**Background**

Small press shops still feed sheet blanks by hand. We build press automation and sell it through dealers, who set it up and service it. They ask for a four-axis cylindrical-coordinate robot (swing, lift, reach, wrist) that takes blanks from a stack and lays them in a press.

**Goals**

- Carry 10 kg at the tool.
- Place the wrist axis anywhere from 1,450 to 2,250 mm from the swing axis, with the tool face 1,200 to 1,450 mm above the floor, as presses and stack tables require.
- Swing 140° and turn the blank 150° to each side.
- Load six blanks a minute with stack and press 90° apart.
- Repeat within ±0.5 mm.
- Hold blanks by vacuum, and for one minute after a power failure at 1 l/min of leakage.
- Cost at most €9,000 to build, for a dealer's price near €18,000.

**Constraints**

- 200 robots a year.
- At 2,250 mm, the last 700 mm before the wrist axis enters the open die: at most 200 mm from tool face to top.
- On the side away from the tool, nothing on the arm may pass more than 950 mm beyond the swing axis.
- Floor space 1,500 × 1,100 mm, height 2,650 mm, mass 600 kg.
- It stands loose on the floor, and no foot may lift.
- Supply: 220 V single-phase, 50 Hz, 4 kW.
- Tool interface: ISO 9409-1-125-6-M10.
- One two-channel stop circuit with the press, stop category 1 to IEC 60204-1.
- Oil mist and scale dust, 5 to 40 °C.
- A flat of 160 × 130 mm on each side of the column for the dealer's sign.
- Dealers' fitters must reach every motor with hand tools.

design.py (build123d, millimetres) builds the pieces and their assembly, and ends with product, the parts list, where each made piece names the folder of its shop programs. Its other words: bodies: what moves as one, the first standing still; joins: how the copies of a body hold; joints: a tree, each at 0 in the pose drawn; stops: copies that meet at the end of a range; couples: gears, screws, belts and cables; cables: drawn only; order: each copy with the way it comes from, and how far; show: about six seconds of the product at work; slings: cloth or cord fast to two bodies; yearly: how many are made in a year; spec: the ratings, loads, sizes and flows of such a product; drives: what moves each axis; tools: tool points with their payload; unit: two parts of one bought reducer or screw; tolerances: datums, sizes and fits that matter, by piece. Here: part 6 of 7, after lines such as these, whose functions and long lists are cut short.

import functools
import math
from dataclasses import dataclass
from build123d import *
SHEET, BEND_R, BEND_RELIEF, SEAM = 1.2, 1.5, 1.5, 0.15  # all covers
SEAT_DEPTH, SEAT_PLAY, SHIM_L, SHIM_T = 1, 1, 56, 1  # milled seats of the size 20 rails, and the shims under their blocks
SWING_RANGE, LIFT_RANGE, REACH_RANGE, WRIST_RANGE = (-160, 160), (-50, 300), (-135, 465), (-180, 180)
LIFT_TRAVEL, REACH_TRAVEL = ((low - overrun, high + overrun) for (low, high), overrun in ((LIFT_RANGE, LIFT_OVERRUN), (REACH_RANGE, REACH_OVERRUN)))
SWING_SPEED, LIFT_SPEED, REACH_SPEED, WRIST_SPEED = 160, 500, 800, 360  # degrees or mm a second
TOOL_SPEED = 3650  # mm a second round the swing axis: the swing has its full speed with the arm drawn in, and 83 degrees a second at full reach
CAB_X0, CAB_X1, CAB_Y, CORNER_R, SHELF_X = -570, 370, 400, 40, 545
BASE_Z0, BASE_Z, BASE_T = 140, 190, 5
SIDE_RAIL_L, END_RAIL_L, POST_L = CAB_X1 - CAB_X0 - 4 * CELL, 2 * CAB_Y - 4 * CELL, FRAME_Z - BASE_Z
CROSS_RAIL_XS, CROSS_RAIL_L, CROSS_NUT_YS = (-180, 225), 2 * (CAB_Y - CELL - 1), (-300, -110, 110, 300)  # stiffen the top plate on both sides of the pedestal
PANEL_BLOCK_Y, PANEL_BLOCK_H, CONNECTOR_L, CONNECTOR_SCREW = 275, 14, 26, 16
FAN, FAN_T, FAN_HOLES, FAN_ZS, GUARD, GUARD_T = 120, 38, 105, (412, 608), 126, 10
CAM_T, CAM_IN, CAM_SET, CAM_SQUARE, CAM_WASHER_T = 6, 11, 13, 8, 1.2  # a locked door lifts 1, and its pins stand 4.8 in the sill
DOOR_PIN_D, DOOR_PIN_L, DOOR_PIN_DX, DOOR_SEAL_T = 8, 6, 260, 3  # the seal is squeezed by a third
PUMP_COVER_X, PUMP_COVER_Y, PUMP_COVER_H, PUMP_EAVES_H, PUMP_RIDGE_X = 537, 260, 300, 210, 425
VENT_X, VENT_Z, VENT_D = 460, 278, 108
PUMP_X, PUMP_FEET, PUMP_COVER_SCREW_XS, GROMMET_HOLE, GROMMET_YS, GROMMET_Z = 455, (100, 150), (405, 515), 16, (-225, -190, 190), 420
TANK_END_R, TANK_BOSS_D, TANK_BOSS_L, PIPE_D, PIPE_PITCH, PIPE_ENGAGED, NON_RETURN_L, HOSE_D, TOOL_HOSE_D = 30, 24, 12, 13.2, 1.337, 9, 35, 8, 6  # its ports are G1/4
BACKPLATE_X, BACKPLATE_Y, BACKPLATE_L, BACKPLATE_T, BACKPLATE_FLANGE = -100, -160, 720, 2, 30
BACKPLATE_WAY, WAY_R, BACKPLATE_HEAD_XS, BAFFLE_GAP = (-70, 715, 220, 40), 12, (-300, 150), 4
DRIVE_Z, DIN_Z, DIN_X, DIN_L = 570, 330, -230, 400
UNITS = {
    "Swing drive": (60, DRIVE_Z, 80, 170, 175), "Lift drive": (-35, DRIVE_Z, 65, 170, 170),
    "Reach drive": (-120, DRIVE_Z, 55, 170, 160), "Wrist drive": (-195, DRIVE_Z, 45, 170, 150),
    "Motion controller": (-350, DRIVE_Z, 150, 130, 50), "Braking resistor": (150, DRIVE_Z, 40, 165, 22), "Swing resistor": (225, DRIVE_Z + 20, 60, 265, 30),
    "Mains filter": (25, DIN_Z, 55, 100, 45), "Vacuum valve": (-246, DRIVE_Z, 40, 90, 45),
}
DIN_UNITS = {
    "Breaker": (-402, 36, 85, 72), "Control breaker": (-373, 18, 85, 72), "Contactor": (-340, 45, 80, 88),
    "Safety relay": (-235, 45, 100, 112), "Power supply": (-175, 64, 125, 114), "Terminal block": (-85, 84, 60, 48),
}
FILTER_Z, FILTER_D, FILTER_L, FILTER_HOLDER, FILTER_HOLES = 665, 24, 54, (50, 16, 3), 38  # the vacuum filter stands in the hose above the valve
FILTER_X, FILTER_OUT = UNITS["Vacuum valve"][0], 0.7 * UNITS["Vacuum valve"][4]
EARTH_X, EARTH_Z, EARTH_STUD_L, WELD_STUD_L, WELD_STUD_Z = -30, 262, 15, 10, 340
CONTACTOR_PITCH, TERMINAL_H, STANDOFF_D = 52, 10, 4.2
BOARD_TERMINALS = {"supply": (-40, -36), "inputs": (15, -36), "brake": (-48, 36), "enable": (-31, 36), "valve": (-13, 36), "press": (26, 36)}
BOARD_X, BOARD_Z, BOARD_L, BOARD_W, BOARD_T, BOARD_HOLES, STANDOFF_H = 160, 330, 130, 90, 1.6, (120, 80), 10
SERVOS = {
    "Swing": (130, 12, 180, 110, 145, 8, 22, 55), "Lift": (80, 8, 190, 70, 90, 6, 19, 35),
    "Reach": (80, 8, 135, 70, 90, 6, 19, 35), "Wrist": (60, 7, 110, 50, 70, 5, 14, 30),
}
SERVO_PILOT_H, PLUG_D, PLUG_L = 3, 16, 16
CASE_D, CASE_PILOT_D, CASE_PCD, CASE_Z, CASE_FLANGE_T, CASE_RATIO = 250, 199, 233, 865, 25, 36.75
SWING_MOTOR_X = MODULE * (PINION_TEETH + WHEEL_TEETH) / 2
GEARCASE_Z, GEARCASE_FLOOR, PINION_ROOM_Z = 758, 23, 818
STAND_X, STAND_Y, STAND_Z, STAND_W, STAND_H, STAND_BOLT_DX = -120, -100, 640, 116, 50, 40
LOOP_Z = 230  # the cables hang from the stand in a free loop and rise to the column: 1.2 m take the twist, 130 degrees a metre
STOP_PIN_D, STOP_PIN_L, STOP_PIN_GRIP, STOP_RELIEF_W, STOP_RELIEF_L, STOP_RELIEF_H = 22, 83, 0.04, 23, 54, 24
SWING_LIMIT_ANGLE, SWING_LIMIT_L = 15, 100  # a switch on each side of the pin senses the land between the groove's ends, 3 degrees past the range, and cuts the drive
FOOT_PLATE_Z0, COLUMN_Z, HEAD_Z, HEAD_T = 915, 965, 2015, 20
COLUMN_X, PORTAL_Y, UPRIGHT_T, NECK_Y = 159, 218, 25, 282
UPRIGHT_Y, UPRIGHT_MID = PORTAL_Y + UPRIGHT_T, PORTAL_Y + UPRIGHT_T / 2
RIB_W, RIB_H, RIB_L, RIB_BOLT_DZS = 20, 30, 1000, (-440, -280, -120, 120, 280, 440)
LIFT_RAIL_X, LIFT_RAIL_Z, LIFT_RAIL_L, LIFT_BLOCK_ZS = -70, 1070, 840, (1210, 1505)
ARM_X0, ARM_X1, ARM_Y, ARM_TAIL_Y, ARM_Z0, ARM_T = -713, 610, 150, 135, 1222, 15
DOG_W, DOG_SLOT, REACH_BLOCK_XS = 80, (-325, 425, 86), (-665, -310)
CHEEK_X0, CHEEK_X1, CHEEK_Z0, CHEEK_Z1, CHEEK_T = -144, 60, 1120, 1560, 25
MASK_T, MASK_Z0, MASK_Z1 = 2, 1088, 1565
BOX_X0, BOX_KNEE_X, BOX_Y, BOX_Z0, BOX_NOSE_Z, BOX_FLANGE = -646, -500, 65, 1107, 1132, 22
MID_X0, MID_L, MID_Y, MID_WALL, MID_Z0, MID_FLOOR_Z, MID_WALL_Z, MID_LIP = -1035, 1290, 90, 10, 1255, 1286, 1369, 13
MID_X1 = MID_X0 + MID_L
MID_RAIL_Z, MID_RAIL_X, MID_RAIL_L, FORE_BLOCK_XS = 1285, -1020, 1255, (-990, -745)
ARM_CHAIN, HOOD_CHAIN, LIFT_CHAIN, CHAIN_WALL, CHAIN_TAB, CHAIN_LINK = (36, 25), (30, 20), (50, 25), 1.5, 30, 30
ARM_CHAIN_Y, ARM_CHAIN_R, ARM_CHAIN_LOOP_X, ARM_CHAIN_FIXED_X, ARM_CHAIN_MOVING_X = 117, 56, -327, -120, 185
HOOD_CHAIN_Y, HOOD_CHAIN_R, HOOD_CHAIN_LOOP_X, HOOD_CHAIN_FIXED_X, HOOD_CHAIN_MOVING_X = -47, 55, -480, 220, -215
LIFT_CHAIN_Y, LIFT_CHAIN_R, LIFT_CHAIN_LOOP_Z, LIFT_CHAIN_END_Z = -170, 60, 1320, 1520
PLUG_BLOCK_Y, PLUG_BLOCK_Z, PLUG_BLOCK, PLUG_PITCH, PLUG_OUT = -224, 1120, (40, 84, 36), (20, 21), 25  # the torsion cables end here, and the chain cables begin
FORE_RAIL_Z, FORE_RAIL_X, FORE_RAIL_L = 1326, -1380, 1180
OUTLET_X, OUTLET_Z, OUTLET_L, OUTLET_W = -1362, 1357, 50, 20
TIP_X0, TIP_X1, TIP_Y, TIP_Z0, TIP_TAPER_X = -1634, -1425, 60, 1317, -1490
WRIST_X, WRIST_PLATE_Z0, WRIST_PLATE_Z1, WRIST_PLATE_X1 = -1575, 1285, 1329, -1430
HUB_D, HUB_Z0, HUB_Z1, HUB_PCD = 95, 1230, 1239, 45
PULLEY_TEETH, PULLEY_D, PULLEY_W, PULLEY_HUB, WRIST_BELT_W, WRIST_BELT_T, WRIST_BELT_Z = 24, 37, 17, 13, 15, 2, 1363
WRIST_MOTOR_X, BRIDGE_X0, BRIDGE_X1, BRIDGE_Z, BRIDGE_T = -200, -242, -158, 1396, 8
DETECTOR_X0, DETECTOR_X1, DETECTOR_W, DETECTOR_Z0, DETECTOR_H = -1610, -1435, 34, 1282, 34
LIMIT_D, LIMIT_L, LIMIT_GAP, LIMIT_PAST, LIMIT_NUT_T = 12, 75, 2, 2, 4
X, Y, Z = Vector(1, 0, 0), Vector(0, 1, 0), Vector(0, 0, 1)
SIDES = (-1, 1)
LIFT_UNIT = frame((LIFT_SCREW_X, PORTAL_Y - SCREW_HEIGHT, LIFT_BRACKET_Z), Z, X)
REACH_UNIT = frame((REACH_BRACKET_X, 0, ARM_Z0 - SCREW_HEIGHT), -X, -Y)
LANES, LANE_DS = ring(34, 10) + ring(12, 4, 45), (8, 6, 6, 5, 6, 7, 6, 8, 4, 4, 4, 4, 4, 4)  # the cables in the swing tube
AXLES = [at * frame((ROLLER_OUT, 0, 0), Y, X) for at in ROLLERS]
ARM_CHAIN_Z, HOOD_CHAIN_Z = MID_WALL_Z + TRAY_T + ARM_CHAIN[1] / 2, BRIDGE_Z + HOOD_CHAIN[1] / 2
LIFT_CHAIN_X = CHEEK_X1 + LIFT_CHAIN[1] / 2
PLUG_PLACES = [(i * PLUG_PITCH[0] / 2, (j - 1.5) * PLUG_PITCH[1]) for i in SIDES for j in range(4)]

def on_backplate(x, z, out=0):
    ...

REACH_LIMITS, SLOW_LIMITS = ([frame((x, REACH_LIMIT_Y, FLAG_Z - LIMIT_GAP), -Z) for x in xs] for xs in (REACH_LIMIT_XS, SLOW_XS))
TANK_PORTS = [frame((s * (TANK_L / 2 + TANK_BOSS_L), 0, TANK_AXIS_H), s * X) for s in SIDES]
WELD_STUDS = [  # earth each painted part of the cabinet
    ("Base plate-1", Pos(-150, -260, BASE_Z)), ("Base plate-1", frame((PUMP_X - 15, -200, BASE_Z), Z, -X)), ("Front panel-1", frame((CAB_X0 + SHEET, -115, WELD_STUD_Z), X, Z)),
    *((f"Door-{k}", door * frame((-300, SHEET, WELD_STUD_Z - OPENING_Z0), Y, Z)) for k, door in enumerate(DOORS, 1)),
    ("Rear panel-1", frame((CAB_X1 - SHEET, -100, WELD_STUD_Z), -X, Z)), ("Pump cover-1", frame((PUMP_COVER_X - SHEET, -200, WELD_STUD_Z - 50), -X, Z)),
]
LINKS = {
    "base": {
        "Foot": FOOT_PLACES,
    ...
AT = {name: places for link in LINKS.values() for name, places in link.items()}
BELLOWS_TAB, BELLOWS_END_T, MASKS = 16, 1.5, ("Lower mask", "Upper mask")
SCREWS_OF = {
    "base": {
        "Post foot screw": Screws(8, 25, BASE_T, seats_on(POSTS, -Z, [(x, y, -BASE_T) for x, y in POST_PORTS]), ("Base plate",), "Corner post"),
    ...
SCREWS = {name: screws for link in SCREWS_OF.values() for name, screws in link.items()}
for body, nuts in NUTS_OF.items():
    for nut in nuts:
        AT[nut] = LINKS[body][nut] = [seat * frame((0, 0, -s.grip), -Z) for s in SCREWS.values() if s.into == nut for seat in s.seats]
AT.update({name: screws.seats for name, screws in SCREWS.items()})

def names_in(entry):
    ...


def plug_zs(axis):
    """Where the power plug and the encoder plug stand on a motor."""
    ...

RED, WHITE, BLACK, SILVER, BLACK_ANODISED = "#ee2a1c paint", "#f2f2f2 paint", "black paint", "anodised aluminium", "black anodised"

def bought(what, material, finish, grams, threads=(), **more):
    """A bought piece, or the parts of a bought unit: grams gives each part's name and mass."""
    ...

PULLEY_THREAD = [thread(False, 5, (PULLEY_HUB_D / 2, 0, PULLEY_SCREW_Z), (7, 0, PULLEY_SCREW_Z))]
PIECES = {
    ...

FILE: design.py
    **bought(f"toothed pulley HTD 5M, {PULLEY_TEETH} teeth, bore 14", "aluminium", "aluminium", {"Motor pulley": 55}, PULLEY_THREAD),
    **bought(f"toothed pulley HTD 5M, {PULLEY_TEETH} teeth, bore 12", "aluminium", "aluminium", {"Wrist pulley": 58}, PULLEY_THREAD),
    **bought("snap-open cable drag chain 22 x 47, R60", "PA6", "black plastic", {"Lift chain": 400}, flexible=True),
    **bought("snap-open cable drag chain 22 x 33, R56", "PA6", "black plastic", {"Arm chain": 520}, flexible=True),
    **bought("snap-open cable drag chain 17 x 27, R55", "PA6", "black plastic", {"Hood chain": 480}, flexible=True),
    **bought("pleated way cover 430 wide, 17 folds", "fabric", "black fabric", {"Upper bellows": 340}),
    **bought("pleated way cover 430 wide, 12 folds", "fabric", "black fabric", {"Lower bellows": 200}),
    **bought("pleated way cover 310 wide, 17 folds", "fabric", "black fabric", {"Upper rear bellows": 250}),
    **bought("pleated way cover 310 wide, 12 folds", "fabric", "black fabric", {"Lower rear bellows": 150}),
    **bought("hexagon weld nut M4", "steel", "steel", {"Tail weld nut": 1}),
    **bought("double-sheet detector 24 V 3 W", "aluminium", BLACK, {"Sheet detector": 330}),
    **bought("keyed terminal plug, 5 ways", "PA6", "green plastic", {"Detector plug": 10}),
    **bought("vacuum switch 24 V 1 W, with a port for the gripper", "PBT", "light grey plastic", {"Vacuum switch": 35}),
}


def copies(*names):
    """All copies of each piece named; a name with a number is that one copy."""
    return [copy for name in names for copy in ([f"{name}-{k + 1}" for k in range(len(AT[name]))] if name in AT else [name])]


def joined(how, *pairs):
    """Each copy of the first piece with the nearest copy of the second."""
    def place(copy):
        name, number = copy.rsplit("-", 1)
        return AT[name][int(number) - 1].position

    return [[a, min(copies(second), key=lambda b: (place(a) - place(b)).length), how] for first, second in pairs for a in copies(first)]


SCREW_AXES = ("Lift", "Reach")
STRIPS = {"Post strip": "Corner post", "Side strip": "Side rail", "End strip": "End rail"}
JOINS = [
    *joined("weld", ("Base rim", "Base plate"), ("Base rim-1", "Base rim-2"), ("Base beam", "Base plate"), ("Base boss", "Base plate"), ("Base rib", "Base plate"), ("Base boss", "Base rib"), ("Socket recess", "Front panel"), ("Door pin", "Door"),
            ("Shell ear", "Side shell"), ("Cap side", "Cap face-1"), ("Cap side", "Cap face-2"), ("Cap face", "Cap crown"), ("Cap side", "Cap crown"),
            ("Rear housing side", "Rear housing back"), ("Tail side", "Tail roof"), ("Hood nose", "Hood"), ("Tail weld nut", "Tail roof"),
            ("Rear guide", "Rear housing back"), ("Box fin", "Under box")),
    *([stud, sheet, "weld"] for stud, (sheet, _) in zip(copies("Earth weld stud"), WELD_STUDS)),
    *([strip, f"{profile}-{k // 2 + 1}", "snap"] for name, profile in STRIPS.items() for k, strip in enumerate(copies(name))),
    *joined("glue", ("Foot pad", "Foot"), ("Door seal", "Door"), ("Door lip", "Door"), ("Swing buffer", "Foot plate"), *((f"{a} buffer-1", f"{a} bearing cap") for a in SCREW_AXES), *((f"{a} buffer-2", f"{a} tail block") for a in SCREW_AXES)),
    # A quarter turn of its latches frees a door, which then lifts out of the sill with its pins; doors and latches stand with the base
    *joined("clamp", ("Door latch", "Door"), *((name, "DIN rail") for name in DIN_UNITS), *((f"{a} coupling", f"{a} {shaft}") for a in SCREW_AXES for shaft in ("ball screw", "motor rotor"))),
    *joined("press", ("Board standoff", "Backplate"), ("Earth stud", "Backplate"), ("Backplate nut", "Backplate"), ("Box nut", "Under box"), ("Tray nut", "Chain tray"), ("Detector plug", "Sheet detector")),
    *([nut, f"{MASKS[k // 2]}-1", "press"] for k, nut in enumerate(copies("Mask nut"))),
    *joined("press", ("Swing stop pin", "Pedestal"), ("Upright dowel", "Upright"), ("Rail pin", "Upright"), ("Cheek dowel", "Cheek"), ("Cheek dowel", "Arm wall"), ("Cable tube", "Gear case"), ("Tube seal", "Swing reducer output"),
            ("Front roller bearing outer", "Front roller"), ("Rear roller bearing outer", "Rear roller"), ("Wrist lower bearing inner", "Wrist shaft"), ("Wrist bearing inner", "Wrist shaft"),
            *((f"{a} tail bearing inner", f"{a} ball screw") for a in SCREW_AXES)),
]


# ---------------------------------------------------------------- order of assembly


def put(way, travel, *names):
    return {"put": copies(*names), "from": [round(v, 6) + 0 for v in way], "travel": travel}


def group(name, *steps):
    first, *rest = steps
    return {"group": name, "steps": [{"put": copies(*names_in(first))}, *rest]}


def home(*names, only=slice(None), way=Z, travel=0):
    """Pieces that go in along their own axis, as screws do: one step for each direction."""
    ways = {}
    for name in names:
        for copy, at in list(zip(copies(name), AT[name]))[only]:
            own = (at * Pos(way)).position - at.position
            ways.setdefault((*(round(v, 4) for v in own), travel or SCREWS[name].length + SCREWS[name].sunk + 2), []).append(copy)
    return [put(key[:3], key[3], *alike) for key, alike in ways.items()]


def by_way_of(moves, *names):
    """Pieces that go in round a corner; the moves lead from their place outward."""
    return {"put": copies(*names), "path": [list(move) for move in moves]}


def threaded_in(*names):
    return {"put": copies(*names), "in_place": "threaded"}


def rail_steps(level, way):
    """The four rails of the lower or the upper frame, with their slot nuts and corner connectors."""
    def some(name):
        return copies(name)[level * len(AT[name]) // 2:(level + 1) * len(AT[name]) // 2]

    nuts = some("Frame slot nut")
    return [put(way, 100, *some("Side rail"), *some("End rail")), put(X, SIDE_RAIL_L, *nuts[:6], *copies("Stop slot nut") * level), put(Y, END_RAIL_L, *nuts[6:], *some("Panel slot nut")),
            *home("Side connector", "End connector", only=slice(4 * level, 4 * level + 4), way=-X, travel=CONNECTOR_L + 4),
            *(step for first in (8 * level, 8 * level + 16) for step in home("Connector set screw", only=slice(first, first + 8, 2), travel=14))]


def welding_on(first, count=1):
    """Some earth studs; they go on before the sheet is coated."""
    return home("Earth weld stud", only=slice(first, first + count), travel=EARTH_STUD_L)


def earthing(first, count=1):
    """Lug, washer and nut of some earth points."""
    return [step for name in ("Earth lug", "Earth lock washer", "Earth nut") for step in home(name, only=slice(first, first + count), travel=EARTH_STUD_L)]


def bonding(name):
    return [*home(f"{name} earth washer", travel=5), *home(f"{name} earth lug", travel=8), *home(f"{name} earth screw")]


def screw_unit_steps(axis, toward_motor, nut_seat):
    def rings(name, k):
        return f"{axis} {name} outer-{k}", f"{axis} {name} inner-{k}"

    return [
        group(f"{axis} screw", (f"{axis} ball screw", f"{axis} ball nut"), put(toward_motor, 700, nut_seat), *home(f"{axis} nut screw")),
        group(f"{axis} tail", f"{axis} tail block", put(toward_motor, 20, f"{axis} buffer-2")),
        group(f"{axis} drive", f"{axis} bracket", put(-toward_motor, 40, *rings("thrust bearing", 2)), put(-toward_motor, 30, *rings("thrust bearing", 1)), put(-toward_motor, 20, f"{axis} bearing cap"),
              *home(f"{axis} cap screw"), put(-toward_motor, 20, f"{axis} buffer-1"), put(-toward_motor, 120, f"@{axis} screw"), put(toward_motor, 100, f"{axis} nut spacer"),
              put(toward_motor, 100, f"{axis} lock nut"), put(toward_motor, 80, f"{axis} coupling"), put(-toward_motor, 60, f"@{axis} tail"), put(-toward_motor, 30, *rings("tail bearing", 1))),
    ]


def share(name, k):
    """The copies on one of two sides."""
    return slice(k * len(AT[name]) // 2, (k + 1) * len(AT[name]) // 2)


def half(k):
    return slice(2 * k, 2 * k + 2)


ORDER = [
    # Base and cabinet
    {"put": ["Base plate-1"]}, put(-Z, 50, "Base rim-1"), put(-Z, 50, "Base rim-2"), put(-Z, 60, "Base beam", "Base boss"), put(-Z, 60, "Base rib"), *welding_on(0, 2), *earthing(0, 2),
    group("cable stand", "Cable stand", put(Z, 15, "Lower cable clamp"), *home("Lower clamp screw"), *home("Clamp nut", travel=10)),
    *rail_steps(0, Z), *home("Lower frame screw"), put(Z, 130, "Corner post"), *home("Post foot screw"),
    *(step for k in range(1, 5) for step in (group(f"foot {k}", f"Foot-{k}", put(-Z, 10, f"Foot pad-{k}"), put(Z, 40, f"Levelling stud-{k}"), put(Z, 140, f"Stud lock nut-{k}"),
                                                      *home("Foot set screw, thread lock", only=slice(k - 1, k), travel=45)), put(-Z, 120, f"@foot {k}"))),
    group("backplate", "Backplate", put(Y, 20, "Board standoff", "Earth stud", "Backplate nut"), put(-Y, 20, "DIN rail", "Edge grommet"), *earthing(7), put(Y, 20, "@cable stand"), *home("Cable stand screw, thread lock"),
          *home("DIN rail screw"), put(-X, DIN_L, *DIN_UNITS), put(-Y, 30, *UNITS, "Vacuum filter", "Relay board"), *home("Unit screw", "Filter screw", "Board screw")),
    put(Z, POST_L, "@backplate"), by_way_of((Z * 12, Y * 60, Z * POST_L), "Backplate foot screw"),
    group("reservoir", "Vacuum reservoir", *home("Non-return valve", travel=15)), put(Z, POST_L, "@reservoir"), *home("Reservoir screw"),
    # Swing drive
    group("gear case", "Gear case", put(Z, 30, "Cable tube"), put(Z, 110, "Case O-ring"), put(-Z, 15, "Motor O-ring"), *home("Grease nipple", "Grease plug", travel=12)),
    *(group(f"cross rail {k + 1}", f"Cross rail-{k + 1}", put(Y, CROSS_RAIL_L, *copies("Cross slot nut")[4 * k:4 * k + 4])) for k in range(2)),
    group("swing motor", ("Swing motor", "Swing motor rotor"), put(Z, 60, "Swing pinion"), *home("Pinion set screw", travel=12)),
    group("top", "Top plate", *rail_steps(1, -Z), *home("Upper frame screw"), put(-Z, 15, "Door stop"), put(-Z, 100, "@cross rail 1"), put(-Z, 100, "@cross rail 2"), *home("Cross rail screw"), *bonding("Frame"),
          put(Z, 30, "Pedestal"), *home("Pedestal screw"), put(-Z, SWING_LIMIT_L, "Swing limit switch"), put(-Z, 25, "Swing limit nut"),
          put(Z, 110, "Swing reducer case", "Swing reducer output", "Swing reducer input"), *home("Reducer case screw"), put(Z, STOP_PIN_L, "Swing stop pin"), put(-Z, 60, "Swing wheel"), *home("Wheel screw"),
          put(-Z, 170, "@gear case"), *home("Gear case screw"), put(Z, 30, "Tube seal"), put(-Z, 70, "@swing motor"), *home("Swing motor screw")),
    put(Z, 260, "@top"), *home("Post head screw"), *home("Connector set screw", only=slice(1, None, 2), travel=14), by_way_of((Z * -14, Y * 30, Z * -280, Y * 600), "Backplate head screw"),
    put(Z, 80, "Deck"), *home("Deck screw"), *home(*STRIPS, way=X, travel=10),
    # End panels, doors and pump cover
    *(group(f"sockets {k + 1}", f"Socket plate-{k + 1}", put(-X, 30, *copies("Socket")[5 * k:5 * k + 5]), put(X, 25, *copies("Socket nut")[5 * k:5 * k + 5])) for k in range(2)),
    group("front panel", "Front panel", put(X, 40, "Socket recess"), *welding_on(2), put(-X, 60, "@sockets 1"), put(-X, 60, "@sockets 2"), *home("Socket plate screw"), put(X, 10, "Sheet nut"),
          put(X, 40, "Fan"), put(-X, 20, "Fan guard"), *home("Fan screw"), *home("Fan nut", only=share("Fan nut", 0), travel=10), *earthing(2)),
    put(-X, 60, "@front panel"), by_way_of((Z * 14, X * 75, Y * 500), "Front sill screw"), by_way_of((Z * -14, X * 75, Z * -10, Y * 500), "Front lintel screw"),
    put(X, 40, "Panel block"), *home("Panel block screw"),
    *(step for k, s in enumerate(SIDES) for step in (
        group(f"door {k + 1}", f"Door-{k + 1}", put(Z, 15, *copies("Door pin")[half(k)]), *welding_on(3 + k), *home("Door seal", only=half(k), travel=5), put(s * Y, 5, f"Door lip-{k + 1}"), put(s * Y, 30, *copies("Door latch")[half(k)]), *earthing(3 + k)),
        by_way_of((Z * (DOOR_PIN_L - SHEET + 0.5), s * Y * 60), f"@door {k + 1}"),
        *(by_way_of((Z * (0.5 - CAM_SET), s * Y * -70, Z * -15, X * 1000), cam) for cam in copies("Latch cam")[half(k)]),
        *(by_way_of((s * Y * -75, X * 1000), copy) for name in ("Cam washer", "Cam screw, thread lock") for copy in copies(name)[half(k)]))),
    group("rear panel", "Rear panel", *welding_on(5), put(X, 10, "Rear grommet"), *earthing(5)),
    put(X, 40, "@rear panel"), *home("Rear panel screw"), put(Z, 50, "Vacuum pump"), *home("Pump screw, thread lock"),
    group("pump cover", "Pump cover", *welding_on(6), *earthing(6), put(-X, 170, "Pump fan"), *home("Inlet guard", "Vent guard", travel=10), *home("Inlet guard screw", "Vent guard screw"), *home("Fan nut", only=share("Fan nut", 1), travel=10)),
    put(Z, 250, "@pump cover"), *home("Pump cover screw"),
    # Column
    # Both uprights are screwed down for good on the bench; then the distance between the rails is measured, and the lift shims are ground to it. Once the carriage has run
    # the whole way, the -y rail is tightened from inside the portal, its blocks through the holes in the upright, and the upright's head from above
    *(group(f"upright {k + 1}", f"Upright-{k + 1}", *first, put(-s * Y, 30, f"Lift rail-{k + 1}"), *home("Lift rail screw", only=share("Lift rail screw", k)), put(s * Y, 30, f"Column rib-{k + 1}"), *home("Rib screw", only=share("Rib screw", k)))
      for k, (s, first) in enumerate(zip(SIDES, ([put(Y, 20, "Lift chain bracket"), *home("Lift chain bracket screw, thread lock"), put(-Z, 15, *copies("Upright dowel")[0:4:2])],
                                                 [put(-Y, 20, "Rail pin"), put(-Z, 15, *copies("Upright dowel")[1:4:2]), put(Z, 15, *copies("Upright dowel")[4:])])))),
    group("portal", "Foot plate", put(Z, 30, "@upright 1"), put(Z, 30, "@upright 2"), put(-Z, 20, "Swing buffer"), *home("Upright foot screw")),
    put(Z, 40, "@portal"), *home("Reducer output screw"), put(Z, 15, "Upper cable clamp"), *home("Upper clamp screw"), *bonding("Column"),
    # Wrist and forearm
    # Each bearing is pressed on by a sleeve on its inner ring, with the shaft's lower end on the anvil
    group("wrist shaft", "Wrist shaft", put(Z, 100, "Wrist lower bearing outer", "Wrist lower bearing inner")),
    group("wrist", "Wrist housing", put(-Z, 140, "@wrist shaft"), put(Z, 50, "Wrist bearing outer", "Wrist bearing inner"),
          put(-Z, 50, "Wrist reducer case", "Wrist reducer output", "Wrist reducer wave generator"), *home("Wrist reducer screw"), put(Z, 100, "Wrist plate"), *home("Wrist housing screw"),
          put(Z, 40, "Wrist pulley"), *home("Wrist pulley set screw", travel=12)),
    group("wrist motor", ("Wrist motor", "Wrist motor rotor"), put(-Z, 40, "Motor pulley"), *home("Motor pulley set screw", travel=12), put(-Z, 60, "Motor bridge"), *home("Wrist motor screw")),
    group("forearm", "Forearm", *home("Forearm rail", travel=20), *home("Forearm rail screw"), put(-Z, 20, "@wrist"), *home("Wrist plate screw"), put(Z, 40, "@wrist motor"), put(Z, 40, "Bridge washer"), *home("Bridge screw"),
          put(-Z, 10, "Disc hub"), put(-Z, 10, "Tool disc"), *home("Disc screw"), threaded_in("Wrist belt"), put(Z, 60, "Forearm cover"), *home("Forearm cover screw, thread lock"), put(Z, 70, "Tip cover"), *home("Tip cover screw, thread lock"),
          put(-Y, 20, "Sheet detector"), *home("Detector screw"), put(X, 15, "Detector plug"), put(Z, 20, "Vacuum switch"), *home("Vacuum switch screw")),
    # Middle stage
    *(step for k, (end, way, lug) in enumerate((("Front", -X, "Roller lug"), ("Rear", X, "Take-up lug"))) for step in (
        group(f"end bar {k + 1}", f"End bar-{k + 1}", put(way, 20, lug), *home("Lug screw", only=slice(4 * k, 4 * k + 4))),
        group(f"roller {k + 1}", f"{end} roller", *(put(side, 15, f"{end} roller bearing outer-{j + 1}", f"Roller bearing inner-{2 * k + j + 1}") for j, side in enumerate((way.cross(Z), Z.cross(way))))))),
    # The clamp screws are tightened only when the belt lies in the clamps, and the take-up screws after them
    group("Moving anchor", "Moving belt anchor", put(-Z, 10, "Moving belt clamp"), *home("Moving clamp screw")),
    group("middle stage", "Middle stage", *home("Middle rail", travel=20), *home("Middle rail screw"), put(Z, 90, "Forearm shim"), put(Z, 90, "Forearm block", "Forearm buffer"), *home("Forearm block screw, thread lock"), *bonding("Stage"),
          put(-X, MID_L, "Reach block"), put(-X, 20, "@end bar 1"), put(X, 20, "@end bar 2"), *home("End bar screw"),
          put(-X, 60, "@roller 1"), put(X, 60, "@roller 2"), put(Z, 40, "Roller spacer"), put(Y, 180, "Roller axle", "Take-up axle"), *home("Axle washer", travel=5), *home("Axle screw, thread lock", "Take-up screw, thread lock"),
          put(-X, 1000, "@forearm"), put(Z, 100, "@Moving anchor"), *home("Moving anchor screw")),
    # Fixed arm and carriage
    *screw_unit_steps("Reach", -X, "Reach dog"),
    group("hood", "Hood", put(-X, 20, "Hood nose")),
    group("under box", "Under box", put(Z, 120, "Box nut"), put(-Y, 30, "Box fin-1"), put(Y, 30, "Box fin-2"), put(-Y, 10, "Box grommet"), put(-Z, 10, "Box hatch"), *home("Hatch screw, thread lock")),
    *(group(mask.lower(), mask, *home("Mask nut", only=half(k), travel=5)) for k, mask in enumerate(MASKS)),
    *(group(f"tray {k + 1}", f"Chain tray-{k + 1}", *home("Tray nut", only=half(k), travel=5)) for k in range(2)),
    group("tail", "Tail roof", put(-Z, 10, "Tail weld nut"), put(-Y, 20, "Tail side-1"), put(Y, 20, "Tail side-2")),
    *(group(f"cheek {k + 1}", f"Cheek-{k + 1}", put(s * Y, 5, *copies("Lift shim")[half(k)]), put(s * Y, 20, *copies("Lift block")[half(k)]), *home("Lift block screw", only=slice(8 * k, 8 * k + 8)),
            put(-s * Y, 20, f"Arm chain bracket-{k + 1}"), *home("Arm chain bracket screw, thread lock", only=half(k))) for k, s in enumerate(SIDES)),
    group("arm", "Arm plate", put(-Z, 60, "@Reach drive"), *home("Reach bracket screw", "Reach tail screw"), put(-X, 50, "Reach motor", "Reach motor rotor"), *home("Reach motor screw", "Reach coupling screw"),
          put(-Z, 40, "Reach limit switch", "Slow-down limit switch"), put(-Z, 60, "Reach limit nut", "Slow-down limit nut"), put(-Y, 30, "Reach flag"), *home("Flag screw"),
          put(Z, 30, "Fixed belt anchor"), *home("Fixed anchor screw"), put(Z, 10, "Fixed belt clamp-1"), put(Z, 10, "Fixed belt clamp-2"), *home("Fixed clamp screw", "Tongue clamp screw"),
          put(Z, 5, "Dog shim"), put(Z, 30, "@middle stage"), *home("Dog screw"), threaded_in("Doubling belt"),
          put(Z, 80, "Hood chain bracket"), *home("Hood chain bracket screw"), by_way_of((Y * 10, X * 60), "Bracket nut-2"), by_way_of((Y * 20, X * 60), "Bracket nut-1"), threaded_in("Hood chain"), *home("Hood chain moving screw, thread lock", "Hood chain fixed screw, thread lock"), put(Z, 170, "@hood"), *home("Hood screw, thread lock"),
          put(-Y, 20, "@tray 1"), put(Y, 20, "@tray 2"), *home("Tray screw, thread lock"), *home("Reach shim", travel=5), put(-Y, 40, "Arm wall-1"), put(Y, 40, "Arm wall-2"), *home("Wall screw", "Reach block screw"),
          put(-Z, 120, "@under box"), *home("Under box screw, thread lock"), put(-Y, 70, "@cheek 1"), put(Y, 70, "@cheek 2"), *home("Cheek screw"), *home("Cheek dowel", travel=40),
          threaded_in("Arm chain"), *home("Arm chain moving screw, thread lock", "Arm chain fixed screw, thread lock"), put(-Y, 70, "Wing-1"), put(Y, 70, "Wing-2"), *home("Wing screw"),
          put(-Z, 70, "@lower mask"), *home("Lower mask screw, thread lock"), put(Z, 170, "@upper mask"), put(Z, 220, "Shoulder cover"), *home("Shoulder flange screw, thread lock", "Shoulder screw, thread lock"),
          put(-Y, 50, "Left fairing"), put(Y, 50, "Right fairing"), *home("Fairing low screw, thread lock", "Fairing high screw, thread lock"), put(X, 240, "@tail"), *home("Tail screw, thread lock")),
    put(Z, HEAD_Z - MASK_Z0, "@arm"), put(-Y, 70, "Lift limit switch"), put(-Y, 15, "Lift limit nut"),
    # Lift drive and column covers
    *screw_unit_steps("Lift", Z, "Lift nut seat"),
    # The shim is ground to the gap that the nut seat leaves with the carriage at the top; tail block and nut seat settle in their holes, and are tightened last
    put(X, 70, "Nut seat shim"), put(X, 200, "@Lift drive"), *home("Lift bracket screw", "Lift tail screw", "Nut seat screw"), put(Z, 20, "Head plate"), *home("Upright head screw"),
    put(Z, 80, "Lift motor", "Lift motor rotor"), *home("Lift motor screw"), by_way_of((Y * -70, X * 200), "Lift coupling screw"),
    put(X, 40, "Plug block"), *home("Plug block screw, thread lock"), threaded_in("Lift chain"), *home("Lift chain fixed screw, thread lock", "Lift chain moving screw, thread lock"), put(-X, 60, "Upper bellows", "Lower bellows"), *home("Bellows end screw, thread lock", "Bellows tab screw, thread lock"),
    *(step for k, s in enumerate(SIDES, 1) for step in (group(f"shell {k}", f"Side shell-{k}", put(s * Y, 20, f"Shell ear-{k}")), put(s * Y, 100, f"@shell {k}"))), *home("Shell screw, thread lock"),
    group("cap", "Cap crown", put(-X, 20, "Cap face-1"), put(X, 20, "Cap face-2"), put(-Y, 20, "Cap side-1"), put(Y, 20, "Cap side-2")),
    group("rear housing", "Rear housing back", put(-X, 250, "Rear guide"), put(-Y, 20, "Rear housing side-1"), put(Y, 20, "Rear housing side-2"),
          put(-X, 300, "Upper rear bellows", "Lower rear bellows"), *home("Housing roof screw, thread lock", "Housing floor screw, thread lock"), *home("Housing nut", travel=10)),
    put(Z, 200, "@cap"), *home("Cap front screw, thread lock"), put(X, 660, "@rear housing"), *home("Cap rear screw, thread lock", "Rear housing screw, thread lock", "Tail bellows screw, thread lock", "Box bellows screw, thread lock"),
]


# ---------------------------------------------------------------- cables


def cable(d, *runs, finish="black rubber"):
    """A cable along corner points, with a bend at each; a run is a body and the corners that lie on it."""
    points = [(body, Vector(p)) for body, *corners_on in runs for p in corners_on]
    legs = [b - a for (_, a), (_, b) in zip(points, points[1:])]
    ways = [leg.normalized() for leg in legs]
    wanted = [0, *(3.3 * d * math.tan(math.radians(u.get_angle(v)) / 2) for u, v in zip(ways, ways[1:])), 0]
    room = [leg.length / (a + b + 0.5) for leg, a, b in zip(legs, wanted, wanted[1:])]
    through = [(*points[0], ways[0])]
    for k, (body, p) in enumerate(points[1:-1], 1):
        back = wanted[k] * min(1, room[k - 1], room[k])
        through += [(body, p - ways[k - 1] * back, ways[k - 1]), (body, p + ways[k] * back, ways[k])] if back > 0.1 else [(body, p, ways[k])]
    through.append((*points[-1], ways[-1]))
    return {"d": d, "finish": finish, "through": [[body, [round(v, 1) + 0 for v in p], [round(v, 3) + 0 for v in way]] for body, p, way in through]}


def terminal(name, side, dx=0, out=0):
    """A terminal on the top (1) or the bottom (-1) of a unit on the backplate."""
    if name in UNITS:
        x, z, _, height, depth = UNITS[name]
        return Vector(x + dx, BACKPLATE_Y - 0.7 * depth - out, z + side * height / 2)
    x, _, height, depth = DIN_UNITS[name]
    return Vector(x + dx, BACKPLATE_Y - 7.5 - 0.5 * depth - out, DIN_Z + side * height / 2)


def board_terminal(name, dx=0):
    x, z = BOARD_TERMINALS[name]
    return Vector(BOARD_X + x + dx, BACKPLATE_Y + BACKPLATE_T - STANDOFF_H - BOARD_T - 4, BOARD_Z + z + math.copysign(4, z))


def socket(k):
    return (AT["Socket"][k] * Pos(0, 0, -20)).position

def plug(axis, k):
    return (AT[f"{axis} motor"][0] * Pos(-SERVOS[axis][0] / 2 - PLUG_L, 0, plug_zs(axis)[k])).position


def level(p, z):
    return p.X, p.Y, z


def link(d, a, z, b, *between, finish="black rubber"):
    """A cable in the cabinet that runs at the height z from one terminal to another."""
    return cable(d, ("base", a, level(a, z), *((x, y, z) for x, y in between), level(b, z), b), finish=finish)


def up_the_tube(start, lane, *before):
    """From a terminal through the backplate, down through the stand into the hanging loop, and up through the hollow swing reducer to the column's foot; each cable has its lane."""
    x, y = LANES[lane]
    held = (AT["Lower cable clamp"][0] * Pos(x, y, 0)).position
    z, out = BACKPLATE_WAY[1] + (held.Y - STAND_Y) / 2, Vector(held.X - x, held.Y - y, 0) / 2
    middle = Vector(x, y, LOOP_Z + out.length) + out
    loop = [middle + out * math.cos(a) - Z * out.length * math.sin(a) for a in (k * math.pi / 6 for k in range(7))]
    return [("base", start, *before, level(Vector(before[-1]) if before else start, z), (held.X, BACKPLATE_Y - 45, z), level(held, z), *loop, (x, y, middle.Z + 60)),
            ("column", (x, y, COLUMN_Z - 5), (x, y, COLUMN_Z + 40 - x / 2))]


def over_the_foot_plate(lane, x, y):
    """Along the floor of the rear housing to the place where the cable rises."""
    z = up_the_tube(Vector(), lane)[1][-1][2]
    return "column", (130, y / 4 + 40, z), (x, y, z)


def coupler(k, side):
    """A plug on the top (1) or the bottom (-1) of the plug block."""
    return (AT["Plug block"][0] * Pos(*PLUG_PLACES[k], side * (PLUG_BLOCK[2] / 2 + PLUG_OUT))).position


def by_the_plug_block(d, start, lane, k, onward, finish):
    """A torsion cable from the cabinet to the plug block, and a chain cable from there onward."""
    low, high = coupler(k, -1), coupler(k, 1)
    return [cable(d, *up_the_tube(start, lane), over_the_foot_plate(lane, low.X, low.Y), ("column", low), finish=finish), cable(d, ("column", high, high + Z * 35), *onward, finish=finish)]


def through_lift_chain(y, layer):
    fixed, moving, low, high = LIFT_CHAIN_X + 2 * LIFT_CHAIN_R + layer, LIFT_CHAIN_X - layer, LIFT_CHAIN_END_Z + CHAIN_TAB, LIFT_CHAIN_END_Z + 110
    radius = LIFT_CHAIN_R + layer
    loop = [(LIFT_CHAIN_X + LIFT_CHAIN_R + radius * math.cos(a), y, LIFT_CHAIN_LOOP_Z - radius * math.sin(a)) for a in (k * math.pi / 6 for k in range(7))]
    return [("column", (RISER_X - layer, y, LIFT_CHAIN_LOOP_Z), (RISER_X - layer, y, high - layer), (fixed, y, high - layer), (fixed, y, low), *loop), ("carriage", (moving, y, low), (moving, y, high - 30 - layer))]


def half_turn(x, y, z, radius):
    """Down round the loop of a lying chain."""
    return [(x - radius * math.sin(a), y, z + radius * math.cos(a)) for a in (k * math.pi / 6 for k in range(7))]


def to_the_middle_stage(y, side, dy, back):
    """Through the lift chain and one arm chain, and on to x = back behind the hood."""
    arm_y, top, high = side * ARM_CHAIN_Y + dy, ARM_CHAIN_Z + 2 * ARM_CHAIN_R, LIFT_CHAIN_END_Z + 85
    return [*through_lift_chain(y, -5), ("carriage", (-20, -ARM_CHAIN_Y + dy - 20 * (side > 0), high), *[(-20, arm_y, high)] * (side > 0), (-20, arm_y, top), (ARM_CHAIN_FIXED_X + CHAIN_TAB, arm_y, top),
                                         *half_turn(ARM_CHAIN_LOOP_X, arm_y, ARM_CHAIN_Z + ARM_CHAIN_R, ARM_CHAIN_R)),
            ("middle stage", (ARM_CHAIN_MOVING_X + CHAIN_TAB, arm_y, ARM_CHAIN_Z), (back, arm_y, ARM_CHAIN_Z))]


def to_the_forearm(y, side, dy, hood_dy):
    """Through all three chains."""
    hood_y, hood_top, back = HOOD_CHAIN_Y + hood_dy, HOOD_CHAIN_Z + 2 * HOOD_CHAIN_R, MID_X1 + 55 + hood_dy
    return [*to_the_middle_stage(y, side, dy, back),
            ("middle stage", (back, hood_y, hood_top), (HOOD_CHAIN_FIXED_X + CHAIN_TAB, hood_y, hood_top), *half_turn(HOOD_CHAIN_LOOP_X, hood_y, HOOD_CHAIN_Z + HOOD_CHAIN_R, HOOD_CHAIN_R)),
            ("forearm", (HOOD_CHAIN_MOVING_X + CHAIN_TAB, hood_y, HOOD_CHAIN_Z), (BRIDGE_X1 + 50, hood_y, HOOD_CHAIN_Z))]


def to_the_under_box(y, x):
    """Through the lift chain, down outside the cheek and in at the side of the under box."""
    outside, z = -PORTAL_Y + 18, BOX_Z0 + 24
    return [*through_lift_chain(y, 5), ("carriage", (x, outside, LIFT_CHAIN_END_Z + 75), (x, outside, CHEEK_Z0 + 55), (x, -ARM_Y + 15, CHEEK_Z0 + 55), (x, -BOX_Y - 25, z), (x, -25, z))]


def reach_motor_cables(k, d, lane, y, x):
    end, z = plug("Reach", k) + Vector(0, 5, -PLUG_D / 2), BOX_Z0 + 24
    onward = [*to_the_under_box(y, x), ("carriage", (-200, -25, z), (-280, end.Y - 4 * k, z), level(end, z), end)]
    return by_the_plug_block(d, terminal("Reach drive", 1, 0, -40 * k), lane, k, onward, MOTOR_CABLES[k])


def lift_motor_cable(d, start, lane, y, end, finish, *before):
    high = HEAD_Z - 50
    return cable(d, *up_the_tube(start, lane, *before), over_the_foot_plate(lane, RISER_X + 25, y), ("column", (RISER_X + 25, y, high), (end.X - 20, y + 130, high), (end.X - 20, y + 130, end.Z), (end.X, end.Y - 60, end.Z), end), finish=finish)


def swing_motor_cable(k, d):
    start, end, z, y = terminal("Swing drive", 1, 0, -40 * k), plug("Swing", k), BACKPLATE_WAY[1] + 8 - 16 * k, BACKPLATE_Y + 38
    return cable(d, ("base", start, level(start, z), (30, BACKPLATE_Y - 40, z), (30, y, z), (50, y, end.Z), (end.X, y, end.Z), end), finish=MOTOR_CABLES[k])


def wrist_motor_cables(k, d, lane, y, dy, hood_dy):
    end = plug("Wrist", k)
    onward = [*to_the_forearm(y, -1, dy, hood_dy), ("forearm", (BRIDGE_X1 + 50, 0, end.Z), end)]
    return by_the_plug_block(d, terminal("Wrist drive", 1, 0, -40 * k), lane, 4 + k, onward, MOTOR_CABLES[k])


def tool_lines(k, d, start, lane, y, dy, hood_dy, trough_y, side, end):
    x, z = OUTLET_X + side * 9, OUTLET_Z - 4
    onward = [*to_the_forearm(y, 1, dy, hood_dy), ("forearm", (BRIDGE_X1 + 50, trough_y, z), (x, trough_y, z), (x, end.Y - 12, z), (x + 12, end.Y, end.Z - 8 * side), end + X * 12, end)]
    return by_the_plug_block(d, start, lane, 6 + k, onward, "black rubber")


def swing_limit_cable(k):
    start, end, z = (AT["Swing limit switch"][k] * Pos(0, 0, SWING_LIMIT_L)).position, terminal("Motion controller", 1, 60 + 8 * k), BACKPLATE_WAY[1] - 5 + 10 * k
    return cable(4, ("base", start, level(start, z), (STAND_X - 42, start.Y - 30, z), (STAND_X - 42, BACKPLATE_Y - 35, z), level(end, z), end), finish="grey plastic")


def lift_limit_cable(k, lane):
    end, y, z = (AT["Lift limit switch"][k] * Pos(0, 0, LIMIT_L)).position, -UPRIGHT_Y - RIB_H - 5, COLUMN_Z + 70
    return cable(4, *up_the_tube(terminal("Motion controller", 1, 20 + 10 * k), lane), ("column", (30 + 8 * k, -90, z - 30), (30 + 8 * k, -ARM_Y, z), (30 + 8 * k, y, z), (-60, y, z + 50), *[(-60, y, end.Z)] * k, (end.X, y, end.Z), end), finish="grey plastic")


def reach_limit_cables(k, lane):
    """One four-core cable serves both switches at an end of the reach."""
    end, slow = ((at[k] * Pos(0, 0, LIMIT_L)).position for at in (REACH_LIMITS, SLOW_LIMITS))
    onward = [*to_the_under_box(LIFT_CHAIN_Y + 8 + 6 * k, 25 + 6 * k), ("carriage", level(end, BOX_Z0 + 24), end)]
    branch = cable(4, ("carriage", end, level(end, BOX_Z0 + 34), level(slow, BOX_Z0 + 34), slow), finish="grey plastic")
    return [*by_the_plug_block(4, terminal("Motion controller", 1, 40 + 10 * k), lane, 2 + k, onward, "grey plastic"), branch]


def round_the_end(d, a, z, b, out):
    """From a socket or a fan, past the end of the backplate."""
    return cable(d, ("base", a, (BACKPLATE_X - BACKPLATE_L / 2 - 25, a.Y, a.Z), (BACKPLATE_X - BACKPLATE_L / 2 - 25, BACKPLATE_Y - out, z), level(b, z), b), finish="grey plastic")


def to_the_pump_cover(d, start, k, *onward, lead=Vector(), **more):
    """Out through a grommet of the rear panel."""
    y = GROMMET_YS[k]
    return cable(d, ("base", start, start + lead if lead.length else level(start, GROMMET_Z), (CAB_X1 - 70, y, GROMMET_Z), (Vector(onward[0]).X, y, GROMMET_Z), *onward), **more)


def from_lug(k, name="Earth lug"):
    return [(AT[name][k] * Pos(x, 0, z)).position for x, z in ((-18, 2.5), (-40, 2.5), (-48, 55))]


def earth_wire(k, dx, z, *between):
    """From a weld stud to its own earth terminal."""
    end = terminal("Terminal block", -1, dx, -12)
    return cable(4, ("base", *from_lug(k), *((x, y, z) for x, y in between), level(end, z), end), finish=EARTH_WIRE)


RISER_X, DUCT_Z, LOW_DUCT_Z, SUPPLY_Z, HOSE_Z = 270, 430, 235, 445, 480
MOTOR_CABLES, EARTH_WIRE = ("orange plastic", "dark grey plastic"), "yellow-green plastic"
DRIVES = ("Swing drive", "Lift drive", "Reach drive", "Wrist drive")
PUMP_PORTS = [Vector(PUMP_X, s * 130, BASE_Z + z) for s, z in zip(SIDES, (100, 166))]
PUMP_FAN_LEADS = [Vector(VENT_X - 45, s * (PUMP_COVER_Y - FAN_T / 2), VENT_Z + FAN / 2) for s in SIDES]
TANK_IN, TANK_OUT = (AT["Non-return valve"][0] * Pos(0, 0, NON_RETURN_L)).position, (AT["Vacuum reservoir"][0] * TANK_PORTS[0]).position
VALVE_IN = terminal("Vacuum valve", -1, 8)
FILTER_PORTS = [on_backplate(FILTER_X, FILTER_Z + s * FILTER_L / 2, FILTER_OUT).position for s in SIDES]
TOOL_Y = SHEET - TIP_Y - DETECTOR_W / 2
FRAME_EARTH, BRAKE_OUTPUT = terminal("Terminal block", 1, -20, -12), terminal("Lift drive", -1, 24, -20)

# Supply rails
#   220 V, 25 A: mains socket, breaker, filter, and through both contactors in series to the terminal block, which feeds the four drives.
#   220 V, 10 A: from the filter through the control breaker to the terminal block's unswitched ways, for the power supply and the pump, so that a blank stays held.
#   Protective earth: from the mains socket to the stud on the backplate, through the rail to the earth terminals, and from these to base, panels, doors, pump,
#     top plate, foot plate, middle stage and each motor.
#   24 V, 10 A: power supply to controller (15 W), safety relay and contactor coils (13 W), cabinet fans (12 W), pump fans (12 W), relay board (brake 12 W, valve 5 W) and sensors (6 W).
# Swing motor, 24 A peak: swing drive, orange 4 x 2.5 mm2; lift motor, 18 A, and reach motor, 15 A: their drives, 4 x 1.5 mm2; wrist motor, 9 A: wrist drive, 4 x 0.75 mm2.
# Each encoder: its drive, dark grey cable. Vacuum valve: relay board. Cables in the swing tube are rated for 180 degrees of twist a metre, those beyond the plug block for drag chains.
# Vacuum: pump, non-return valve, 5 l reservoir, valve, filter, hose, cups. The valve joins cups and reservoir when it is off, and is switched on to let go, so a blank stays
#   held if the mains, a breaker or the board's fuse fails: with 1 l/min of leak, for 2 minutes from -80 to -40 kPa. Without a mat the two fans would draw 100 m3/h along the pump, warmed by 9 K; if the inlet's mat takes a third of it, by 14 K.
# Braking: the swing returns up to 400 J twice a cycle to its 400 W resistor, the lift has the 200 W one, and the reach's 55 J go into the resistor in its drive.
# Limit and slow-down switches and the resistors' thermal switches, grey cables, sheet detector and vacuum switch, black cables: inputs of the controller. The limit and slow-down signals pass on to
#   the drives' own overtravel and speed-limit inputs, in the blue cables, and act there whatever the program asks.
# Stop button, on the pendant, and the press's stop and gate circuit: two channels in series, from their sockets to the safety relay. Its instant contacts stop the press and tell
#   the controller, which brakes every axis under power (the swing in 0.6 s at most). After 1.5 s its delayed contacts take the torque off the drives, by the yellow cables,
#   and drop both contactors, whose mirror contacts it checks before a restart. A drive that trips or loses power shorts its motor and so brakes it.
# Lift brake: the lift drive's brake output works the relay, and the motor holds the arm until the brake has closed. The brake's 24 V also pass a force-guided contact
#   of each contactor, so it closes even if the relay welds; a 33 V clamp lets its current fall fast.
# Press interlock: two dry contacts of the relay board give the press "arm clear" and "stroke"; "ram at top", "stroke done" and "fault" come back to inputs of the controller.
# Ducts and ties, the pendant and the leads to the sockets for neighbouring robots are left out
CABLES = [
    cable(12, ("base", socket(2), socket(2) + X * 42, (socket(2).X + 42, socket(2).Y + 20, LOW_DUCT_Z), level(terminal("Breaker", -1), LOW_DUCT_Z), terminal("Breaker", -1))),
    link(9, terminal("Breaker", 1), DUCT_Z, terminal("Mains filter", 1)),
    link(9, terminal("Mains filter", -1, 10), LOW_DUCT_Z, terminal("Contactor", -1)),
    link(9, terminal("Contactor", 1, -10), DUCT_Z - 25, terminal("Contactor", 1, CONTACTOR_PITCH + 8)),
    link(9, terminal("Contactor", -1, CONTACTOR_PITCH), LOW_DUCT_Z + 12, terminal("Terminal block", -1, -25)),
    link(9, terminal("Mains filter", -1, -12), LOW_DUCT_Z - 12, terminal("Control breaker", -1)),
    link(7, terminal("Control breaker", 1, 0, -15), DUCT_Z - 12, terminal("Terminal block", 1, -38, -12)),
    link(7, terminal("Terminal block", -1, 20), LOW_DUCT_Z + 22, terminal("Power supply", -1)),
    cable(4, ("base", socket(2) + Y * 7, socket(2) + Vector(30, 7, 0), (socket(2).X + 55, BACKPLATE_Y - 12, LOW_DUCT_Z - 25), (EARTH_X - 90, BACKPLATE_Y - 12, LOW_DUCT_Z - 25),
              (EARTH_X - 45, BACKPLATE_Y - 2.5, EARTH_Z), (EARTH_X - 18, BACKPLATE_Y - 2.5, EARTH_Z)), finish=EARTH_WIRE),
    earth_wire(0, -16, 245),
    earth_wire(2, -36, 215, (-490, -115), (-490, -215)),
    earth_wire(3, -26, 205, (-400, -300)),
    earth_wire(4, 4, 205, (290, 300), (290, -230)),
    earth_wire(5, 34, 213, (298, -130), (298, -215)),
    cable(4, ("base", *from_lug(1)[:2], (PUMP_X + 55, -215, 215), *from_lug(6)[1::-1]), finish=EARTH_WIRE),
    cable(4, ("base", *from_lug(0, "Frame earth lug")), ("base", level(from_lug(0, "Frame earth lug")[-1], DUCT_Z - 20), level(FRAME_EARTH, DUCT_Z - 20), FRAME_EARTH), finish=EARTH_WIRE),
    cable(4, *up_the_tube(terminal("Terminal block", 1, 5, -12), 13), ("column", (50, 60, COLUMN_Z + 40), (60, 110, COLUMN_Z + 25), *from_lug(0, "Column earth lug")[1::-1]), finish=EARTH_WIRE),
    cable(4, ("column", *from_lug(1, "Column earth lug"), (RISER_X + 5, LIFT_CHAIN_Y + 21, COLUMN_Z + 60)), *to_the_middle_stage(LIFT_CHAIN_Y + 21, 1, 12, MID_X1 + 30),
          ("middle stage", (MID_X1 + 30, 45, MID_FLOOR_Z + 60), *from_lug(0, "Stage earth lug")[::-1]), finish=EARTH_WIRE),
    *(link(8, terminal("Terminal block", 1, 30 - 18 * k), SUPPLY_Z, terminal(drive, -1)) for k, drive in enumerate(DRIVES)),
    *(link(5, terminal(a, -1, -14, 30), SUPPLY_Z + 15, terminal(b, -1, 14, 30 * (b in DRIVES)), finish="blue plastic") for a, b in zip(DRIVES, (*DRIVES[1:], "Motion controller"))),
    link(4, terminal("Safety relay", 1, 6, -20), SUPPLY_Z + 15, terminal("Wrist drive", -1, -12, -60), finish="yellow plastic"),
    *(link(4, terminal(a, -1, -12, -70), SUPPLY_Z + 22, terminal(b, -1, 12, -70), finish="yellow plastic") for a, b in zip(DRIVES, DRIVES[1:])),
    link(4, terminal("Safety relay", 1, -14), SUPPLY_Z + 8, terminal("Motion controller", -1, 60), finish="yellow plastic"),
    cable(4, ("base", BRAKE_OUTPUT, level(BRAKE_OUTPUT, SUPPLY_Z), (85, -270, SUPPLY_Z), (85, -270, LOW_DUCT_Z + 15), level(board_terminal("inputs", -10), LOW_DUCT_Z + 15), board_terminal("inputs", -10)), finish="grey plastic"),
    link(4, board_terminal("enable"), DUCT_Z - 20, terminal("Contactor", 1, CONTACTOR_PITCH + 16, -22), finish="yellow plastic"),
    link(4, terminal("Contactor", 1, CONTACTOR_PITCH - 8, -22), DUCT_Z - 35, terminal("Contactor", 1, 8, -22), finish="yellow plastic"),
    link(6, terminal("Swing drive", -1, 28, -40), DUCT_Z + 3, terminal("Swing resistor", -1)),
    link(4, terminal("Swing resistor", -1, -20), SUPPLY_Z - 3, terminal("Braking resistor", -1, 12), finish="grey plastic"),
    link(4, terminal("Braking resistor", -1, -12), SUPPLY_Z + 5, terminal("Motion controller", -1, -35), finish="grey plastic"),
    link(6, terminal("Lift drive", -1, 18, -40), SUPPLY_Z + 10, terminal("Braking resistor", -1)),
    *(link(5, terminal("Power supply", 1, 10 * k - 20), DUCT_Z + 5, end, finish="grey plastic") for k, end in enumerate((terminal("Motion controller", -1, 45), terminal("Safety relay", 1)))),
    link(5, terminal("Power supply", -1, 20), LOW_DUCT_Z + 25, board_terminal("supply"), finish="grey plastic"),
    *(link(4, terminal("Safety relay", -1, 0, 12 * k), LOW_DUCT_Z + 25, terminal("Contactor", -1, k * CONTACTOR_PITCH - 14, 15), finish="grey plastic") for k in range(2)),
    cable(6, ("base", terminal("Motion controller", -1, -20), level(terminal("Motion controller", -1, -20), SUPPLY_Z), (-300, -300, SUPPLY_Z), (100, -300, SUPPLY_Z), (100, -300, LOW_DUCT_Z),
              level(board_terminal("inputs"), LOW_DUCT_Z), board_terminal("inputs")), finish="grey plastic"),
    link(4, board_terminal("valve"), SUPPLY_Z, terminal("Vacuum valve", -1, -8), finish="grey plastic"),
    round_the_end(7, socket(3), DUCT_Z + 10, terminal("Safety relay", 1, 0, 15), 130),
    round_the_end(7, socket(4), SUPPLY_Z + 15, terminal("Motion controller", -1, -50), 35),
    round_the_end(7, socket(8), DUCT_Z - 10, board_terminal("press"), 150),
    round_the_end(7, socket(9), SUPPLY_Z + 28, terminal("Motion controller", -1, -64), 35),
    round_the_end(7, socket(7), DUCT_Z - 2, terminal("Safety relay", 1, 14, 15), 140),
    *(round_the_end(4, Vector(CAB_X0 + SHEET + FAN_T, 4 - FAN / 2, z - 35), DUCT_Z + 20, terminal("Power supply", 1, 10 + 10 * k), 100) for k, z in enumerate(FAN_ZS)),
    to_the_pump_cover(4, terminal("Power supply", 1, 28), 0, level(PUMP_FAN_LEADS[0], PUMP_FAN_LEADS[0].Z + 30), PUMP_FAN_LEADS[0], finish="grey plastic"),
    link(4, PUMP_FAN_LEADS[0] + X * 8, GROMMET_Z + 25, PUMP_FAN_LEADS[1] + X * 8, finish="grey plastic"),
    to_the_pump_cover(8, terminal("Terminal block", 1, 38, -12), 1, (PUMP_X, GROMMET_YS[1], PUMP_PORTS[0].Z), PUMP_PORTS[0]),
    to_the_pump_cover(HOSE_D, TANK_IN, 2, (PUMP_X, GROMMET_YS[2], PUMP_PORTS[1].Z), PUMP_PORTS[1], lead=X * 60, finish="blue plastic"),
    cable(HOSE_D, ("base", TANK_OUT, TANK_OUT - X * 70, *((BACKPLATE_X - BACKPLATE_L / 2 - 12, y, HOSE_Z) for y in (0, VALVE_IN.Y)), level(VALVE_IN, HOSE_Z), VALVE_IN), finish="blue plastic"),
    cable(TOOL_HOSE_D, ("base", terminal("Vacuum valve", 1), FILTER_PORTS[0])),
    swing_motor_cable(0, 10),
    swing_motor_cable(1, 6),
    lift_motor_cable(8, terminal("Lift drive", 1), 0, -205, plug("Lift", 0) - X * 3, MOTOR_CABLES[0]),
    lift_motor_cable(6, terminal("Lift drive", 1, 0, -40), 1, -185, plug("Lift", 1), MOTOR_CABLES[1]),
    lift_motor_cable(4, board_terminal("brake"), 8, -195, plug("Lift", 0) + X * 4, "grey plastic"),
    *reach_motor_cables(0, 8, 7, LIFT_CHAIN_Y - 14, 8),
    *reach_motor_cables(1, 6, 6, LIFT_CHAIN_Y - 3, 17),
    *wrist_motor_cables(0, 7, 5, LIFT_CHAIN_Y - 15, -5, 2),
    *wrist_motor_cables(1, 6, 4, LIFT_CHAIN_Y - 5, 5, 9),
    *tool_lines(0, 5, terminal("Motion controller", 1), 3, LIFT_CHAIN_Y + 5, 5, -10, -34, 1, Vector(DETECTOR_X1 + 26, TOOL_Y, DETECTOR_Z0 + DETECTOR_H / 2)),
    *tool_lines(1, TOOL_HOSE_D, FILTER_PORTS[1], 2, LIFT_CHAIN_Y + 15, -5, -4.5, -27, -1, Vector(DETECTOR_X1, TOOL_Y, DETECTOR_Z0 + DETECTOR_H + 7)),
    cable(3, ("forearm", (DETECTOR_X1 - 48, TOOL_Y, DETECTOR_Z0 + DETECTOR_H + 7), (DETECTOR_X1 - 70, TOOL_Y, DETECTOR_Z0 + DETECTOR_H + 16), (DETECTOR_X1 - 76, TOOL_Y, DETECTOR_Z0 + DETECTOR_H))),
    *(lift_limit_cable(k, 9 + k) for k in range(2)),
    *(line for k in range(2) for line in reach_limit_cables(k, 11 + k)),
    *(swing_limit_cable(k) for k in range(2)),
]


def hinge(name, on, moves, at, axis, **more):
    return {"name": name, "type": "hinge", "on": on, "moves": moves, "at": list(at), "axis": list(axis), **more}


def slide(name, on, moves, at, axis, travel):
    return {"name": name, "type": "slide", "on": on, "moves": moves, "at": list(at), "axis": list(axis), "range": list(travel)}


def servo(axis, rated, peak, speed, **more):
    return {"joint": axis.lower(), "by": [f"{axis} motor-1", f"{axis} motor rotor-1"], "rated": rated, "peak": peak, "speed": speed, **more}


def swing_speed(reach):
    """What the controller allows the swing at a place of the middle stage."""
    return min(SWING_SPEED, math.floor(math.degrees(TOOL_SPEED / (2 * reach - WRIST_X))))


def toleranced(datums, *seats_at, size="H7", faces=()):
    """A piece with its locating faces, the seats that are held to a fit, and the faces that are held to their place."""
    features = [*({"at": list(p), "size": size, "position": 0.05, "ra": 1.6} for p in seats_at), *({"at": list(p), "place": 0.05} for p in faces)]
    return {"general": "ISO 2768-mK", "datums": [list(p) for p in datums], "features": features}


def milled_seats(y, z, *more):
    """A profile whose rail seats, and any further faces, are held to the first seat."""
    first, second = ((100, s * (y - SEAT_DEPTH), z) for s in SIDES)
    return {"general": "ISO 2768-mK", "datums": [list(first)], "features": [{"at": list(p), "place": 0.05} for p in (second, *more)]}


product = {
    "name": "Four-axis cylindrical press loading robot, 10 kg",
    "yearly": 200,
    "pieces": PIECES,
    "bodies": {body: copies(*link, *SCREWS_OF.get(body, ())) for body, link in LINKS.items()},
    "joins": JOINS,
    "joints": [
        hinge("swing", "base", "column", (0, 0, CASE_Z), Z, range=list(SWING_RANGE)),
        hinge("swing input", "base", "swing input", (0, 0, CASE_Z), Z),
        hinge("swing rotor", "base", "swing rotor", (SWING_MOTOR_X, 0, GEARCASE_Z), Z),
        slide("lift", "column", "carriage", (LIFT_RAIL_X, 0, sum(LIFT_BLOCK_ZS) / 2), Z, LIFT_TRAVEL),
        hinge("lift screw", "column", "lift screw", LIFT_UNIT.position, Z),
        slide("reach", "carriage", "middle stage", (sum(REACH_BLOCK_XS) / 2, 0, MID_RAIL_Z), -X, REACH_TRAVEL),
        hinge("reach screw", "carriage", "reach screw", REACH_UNIT.position, -X),
        hinge("front roller", "middle stage", "front roller", AXLES[0].position, Y),
        hinge("rear roller", "middle stage", "rear roller", AXLES[1].position, Y),
        slide("forearm", "middle stage", "forearm", (sum(FORE_BLOCK_XS) / 2, 0, FORE_RAIL_Z), -X, REACH_TRAVEL),
        hinge("wrist", "forearm", "disc", (WRIST_X, 0, HUB_Z1), Z, range=list(WRIST_RANGE)),
        hinge("wrist input", "forearm", "wrist input", (WRIST_X, 0, WRIST_PLATE_Z1), Z),
        hinge("wrist rotor", "forearm", "wrist rotor", (WRIST_MOTOR_X, 0, BRIDGE_Z), Z),
    ],
    "stops": [
        *({"joint": axis.lower(), "at": at, "between": [f"{axis} ball nut-1", f"{axis} buffer-{k}"]} for axis, ends in zip(SCREW_AXES, (LIFT_TRAVEL, REACH_TRAVEL)) for at, k in zip(ends, (2, 1))),
        *({"joint": "forearm", "at": at, "between": ["Moving belt clamp-1", f"Forearm buffer-{k}"]} for at, k in zip(REACH_TRAVEL, (3, 1))),
    ],
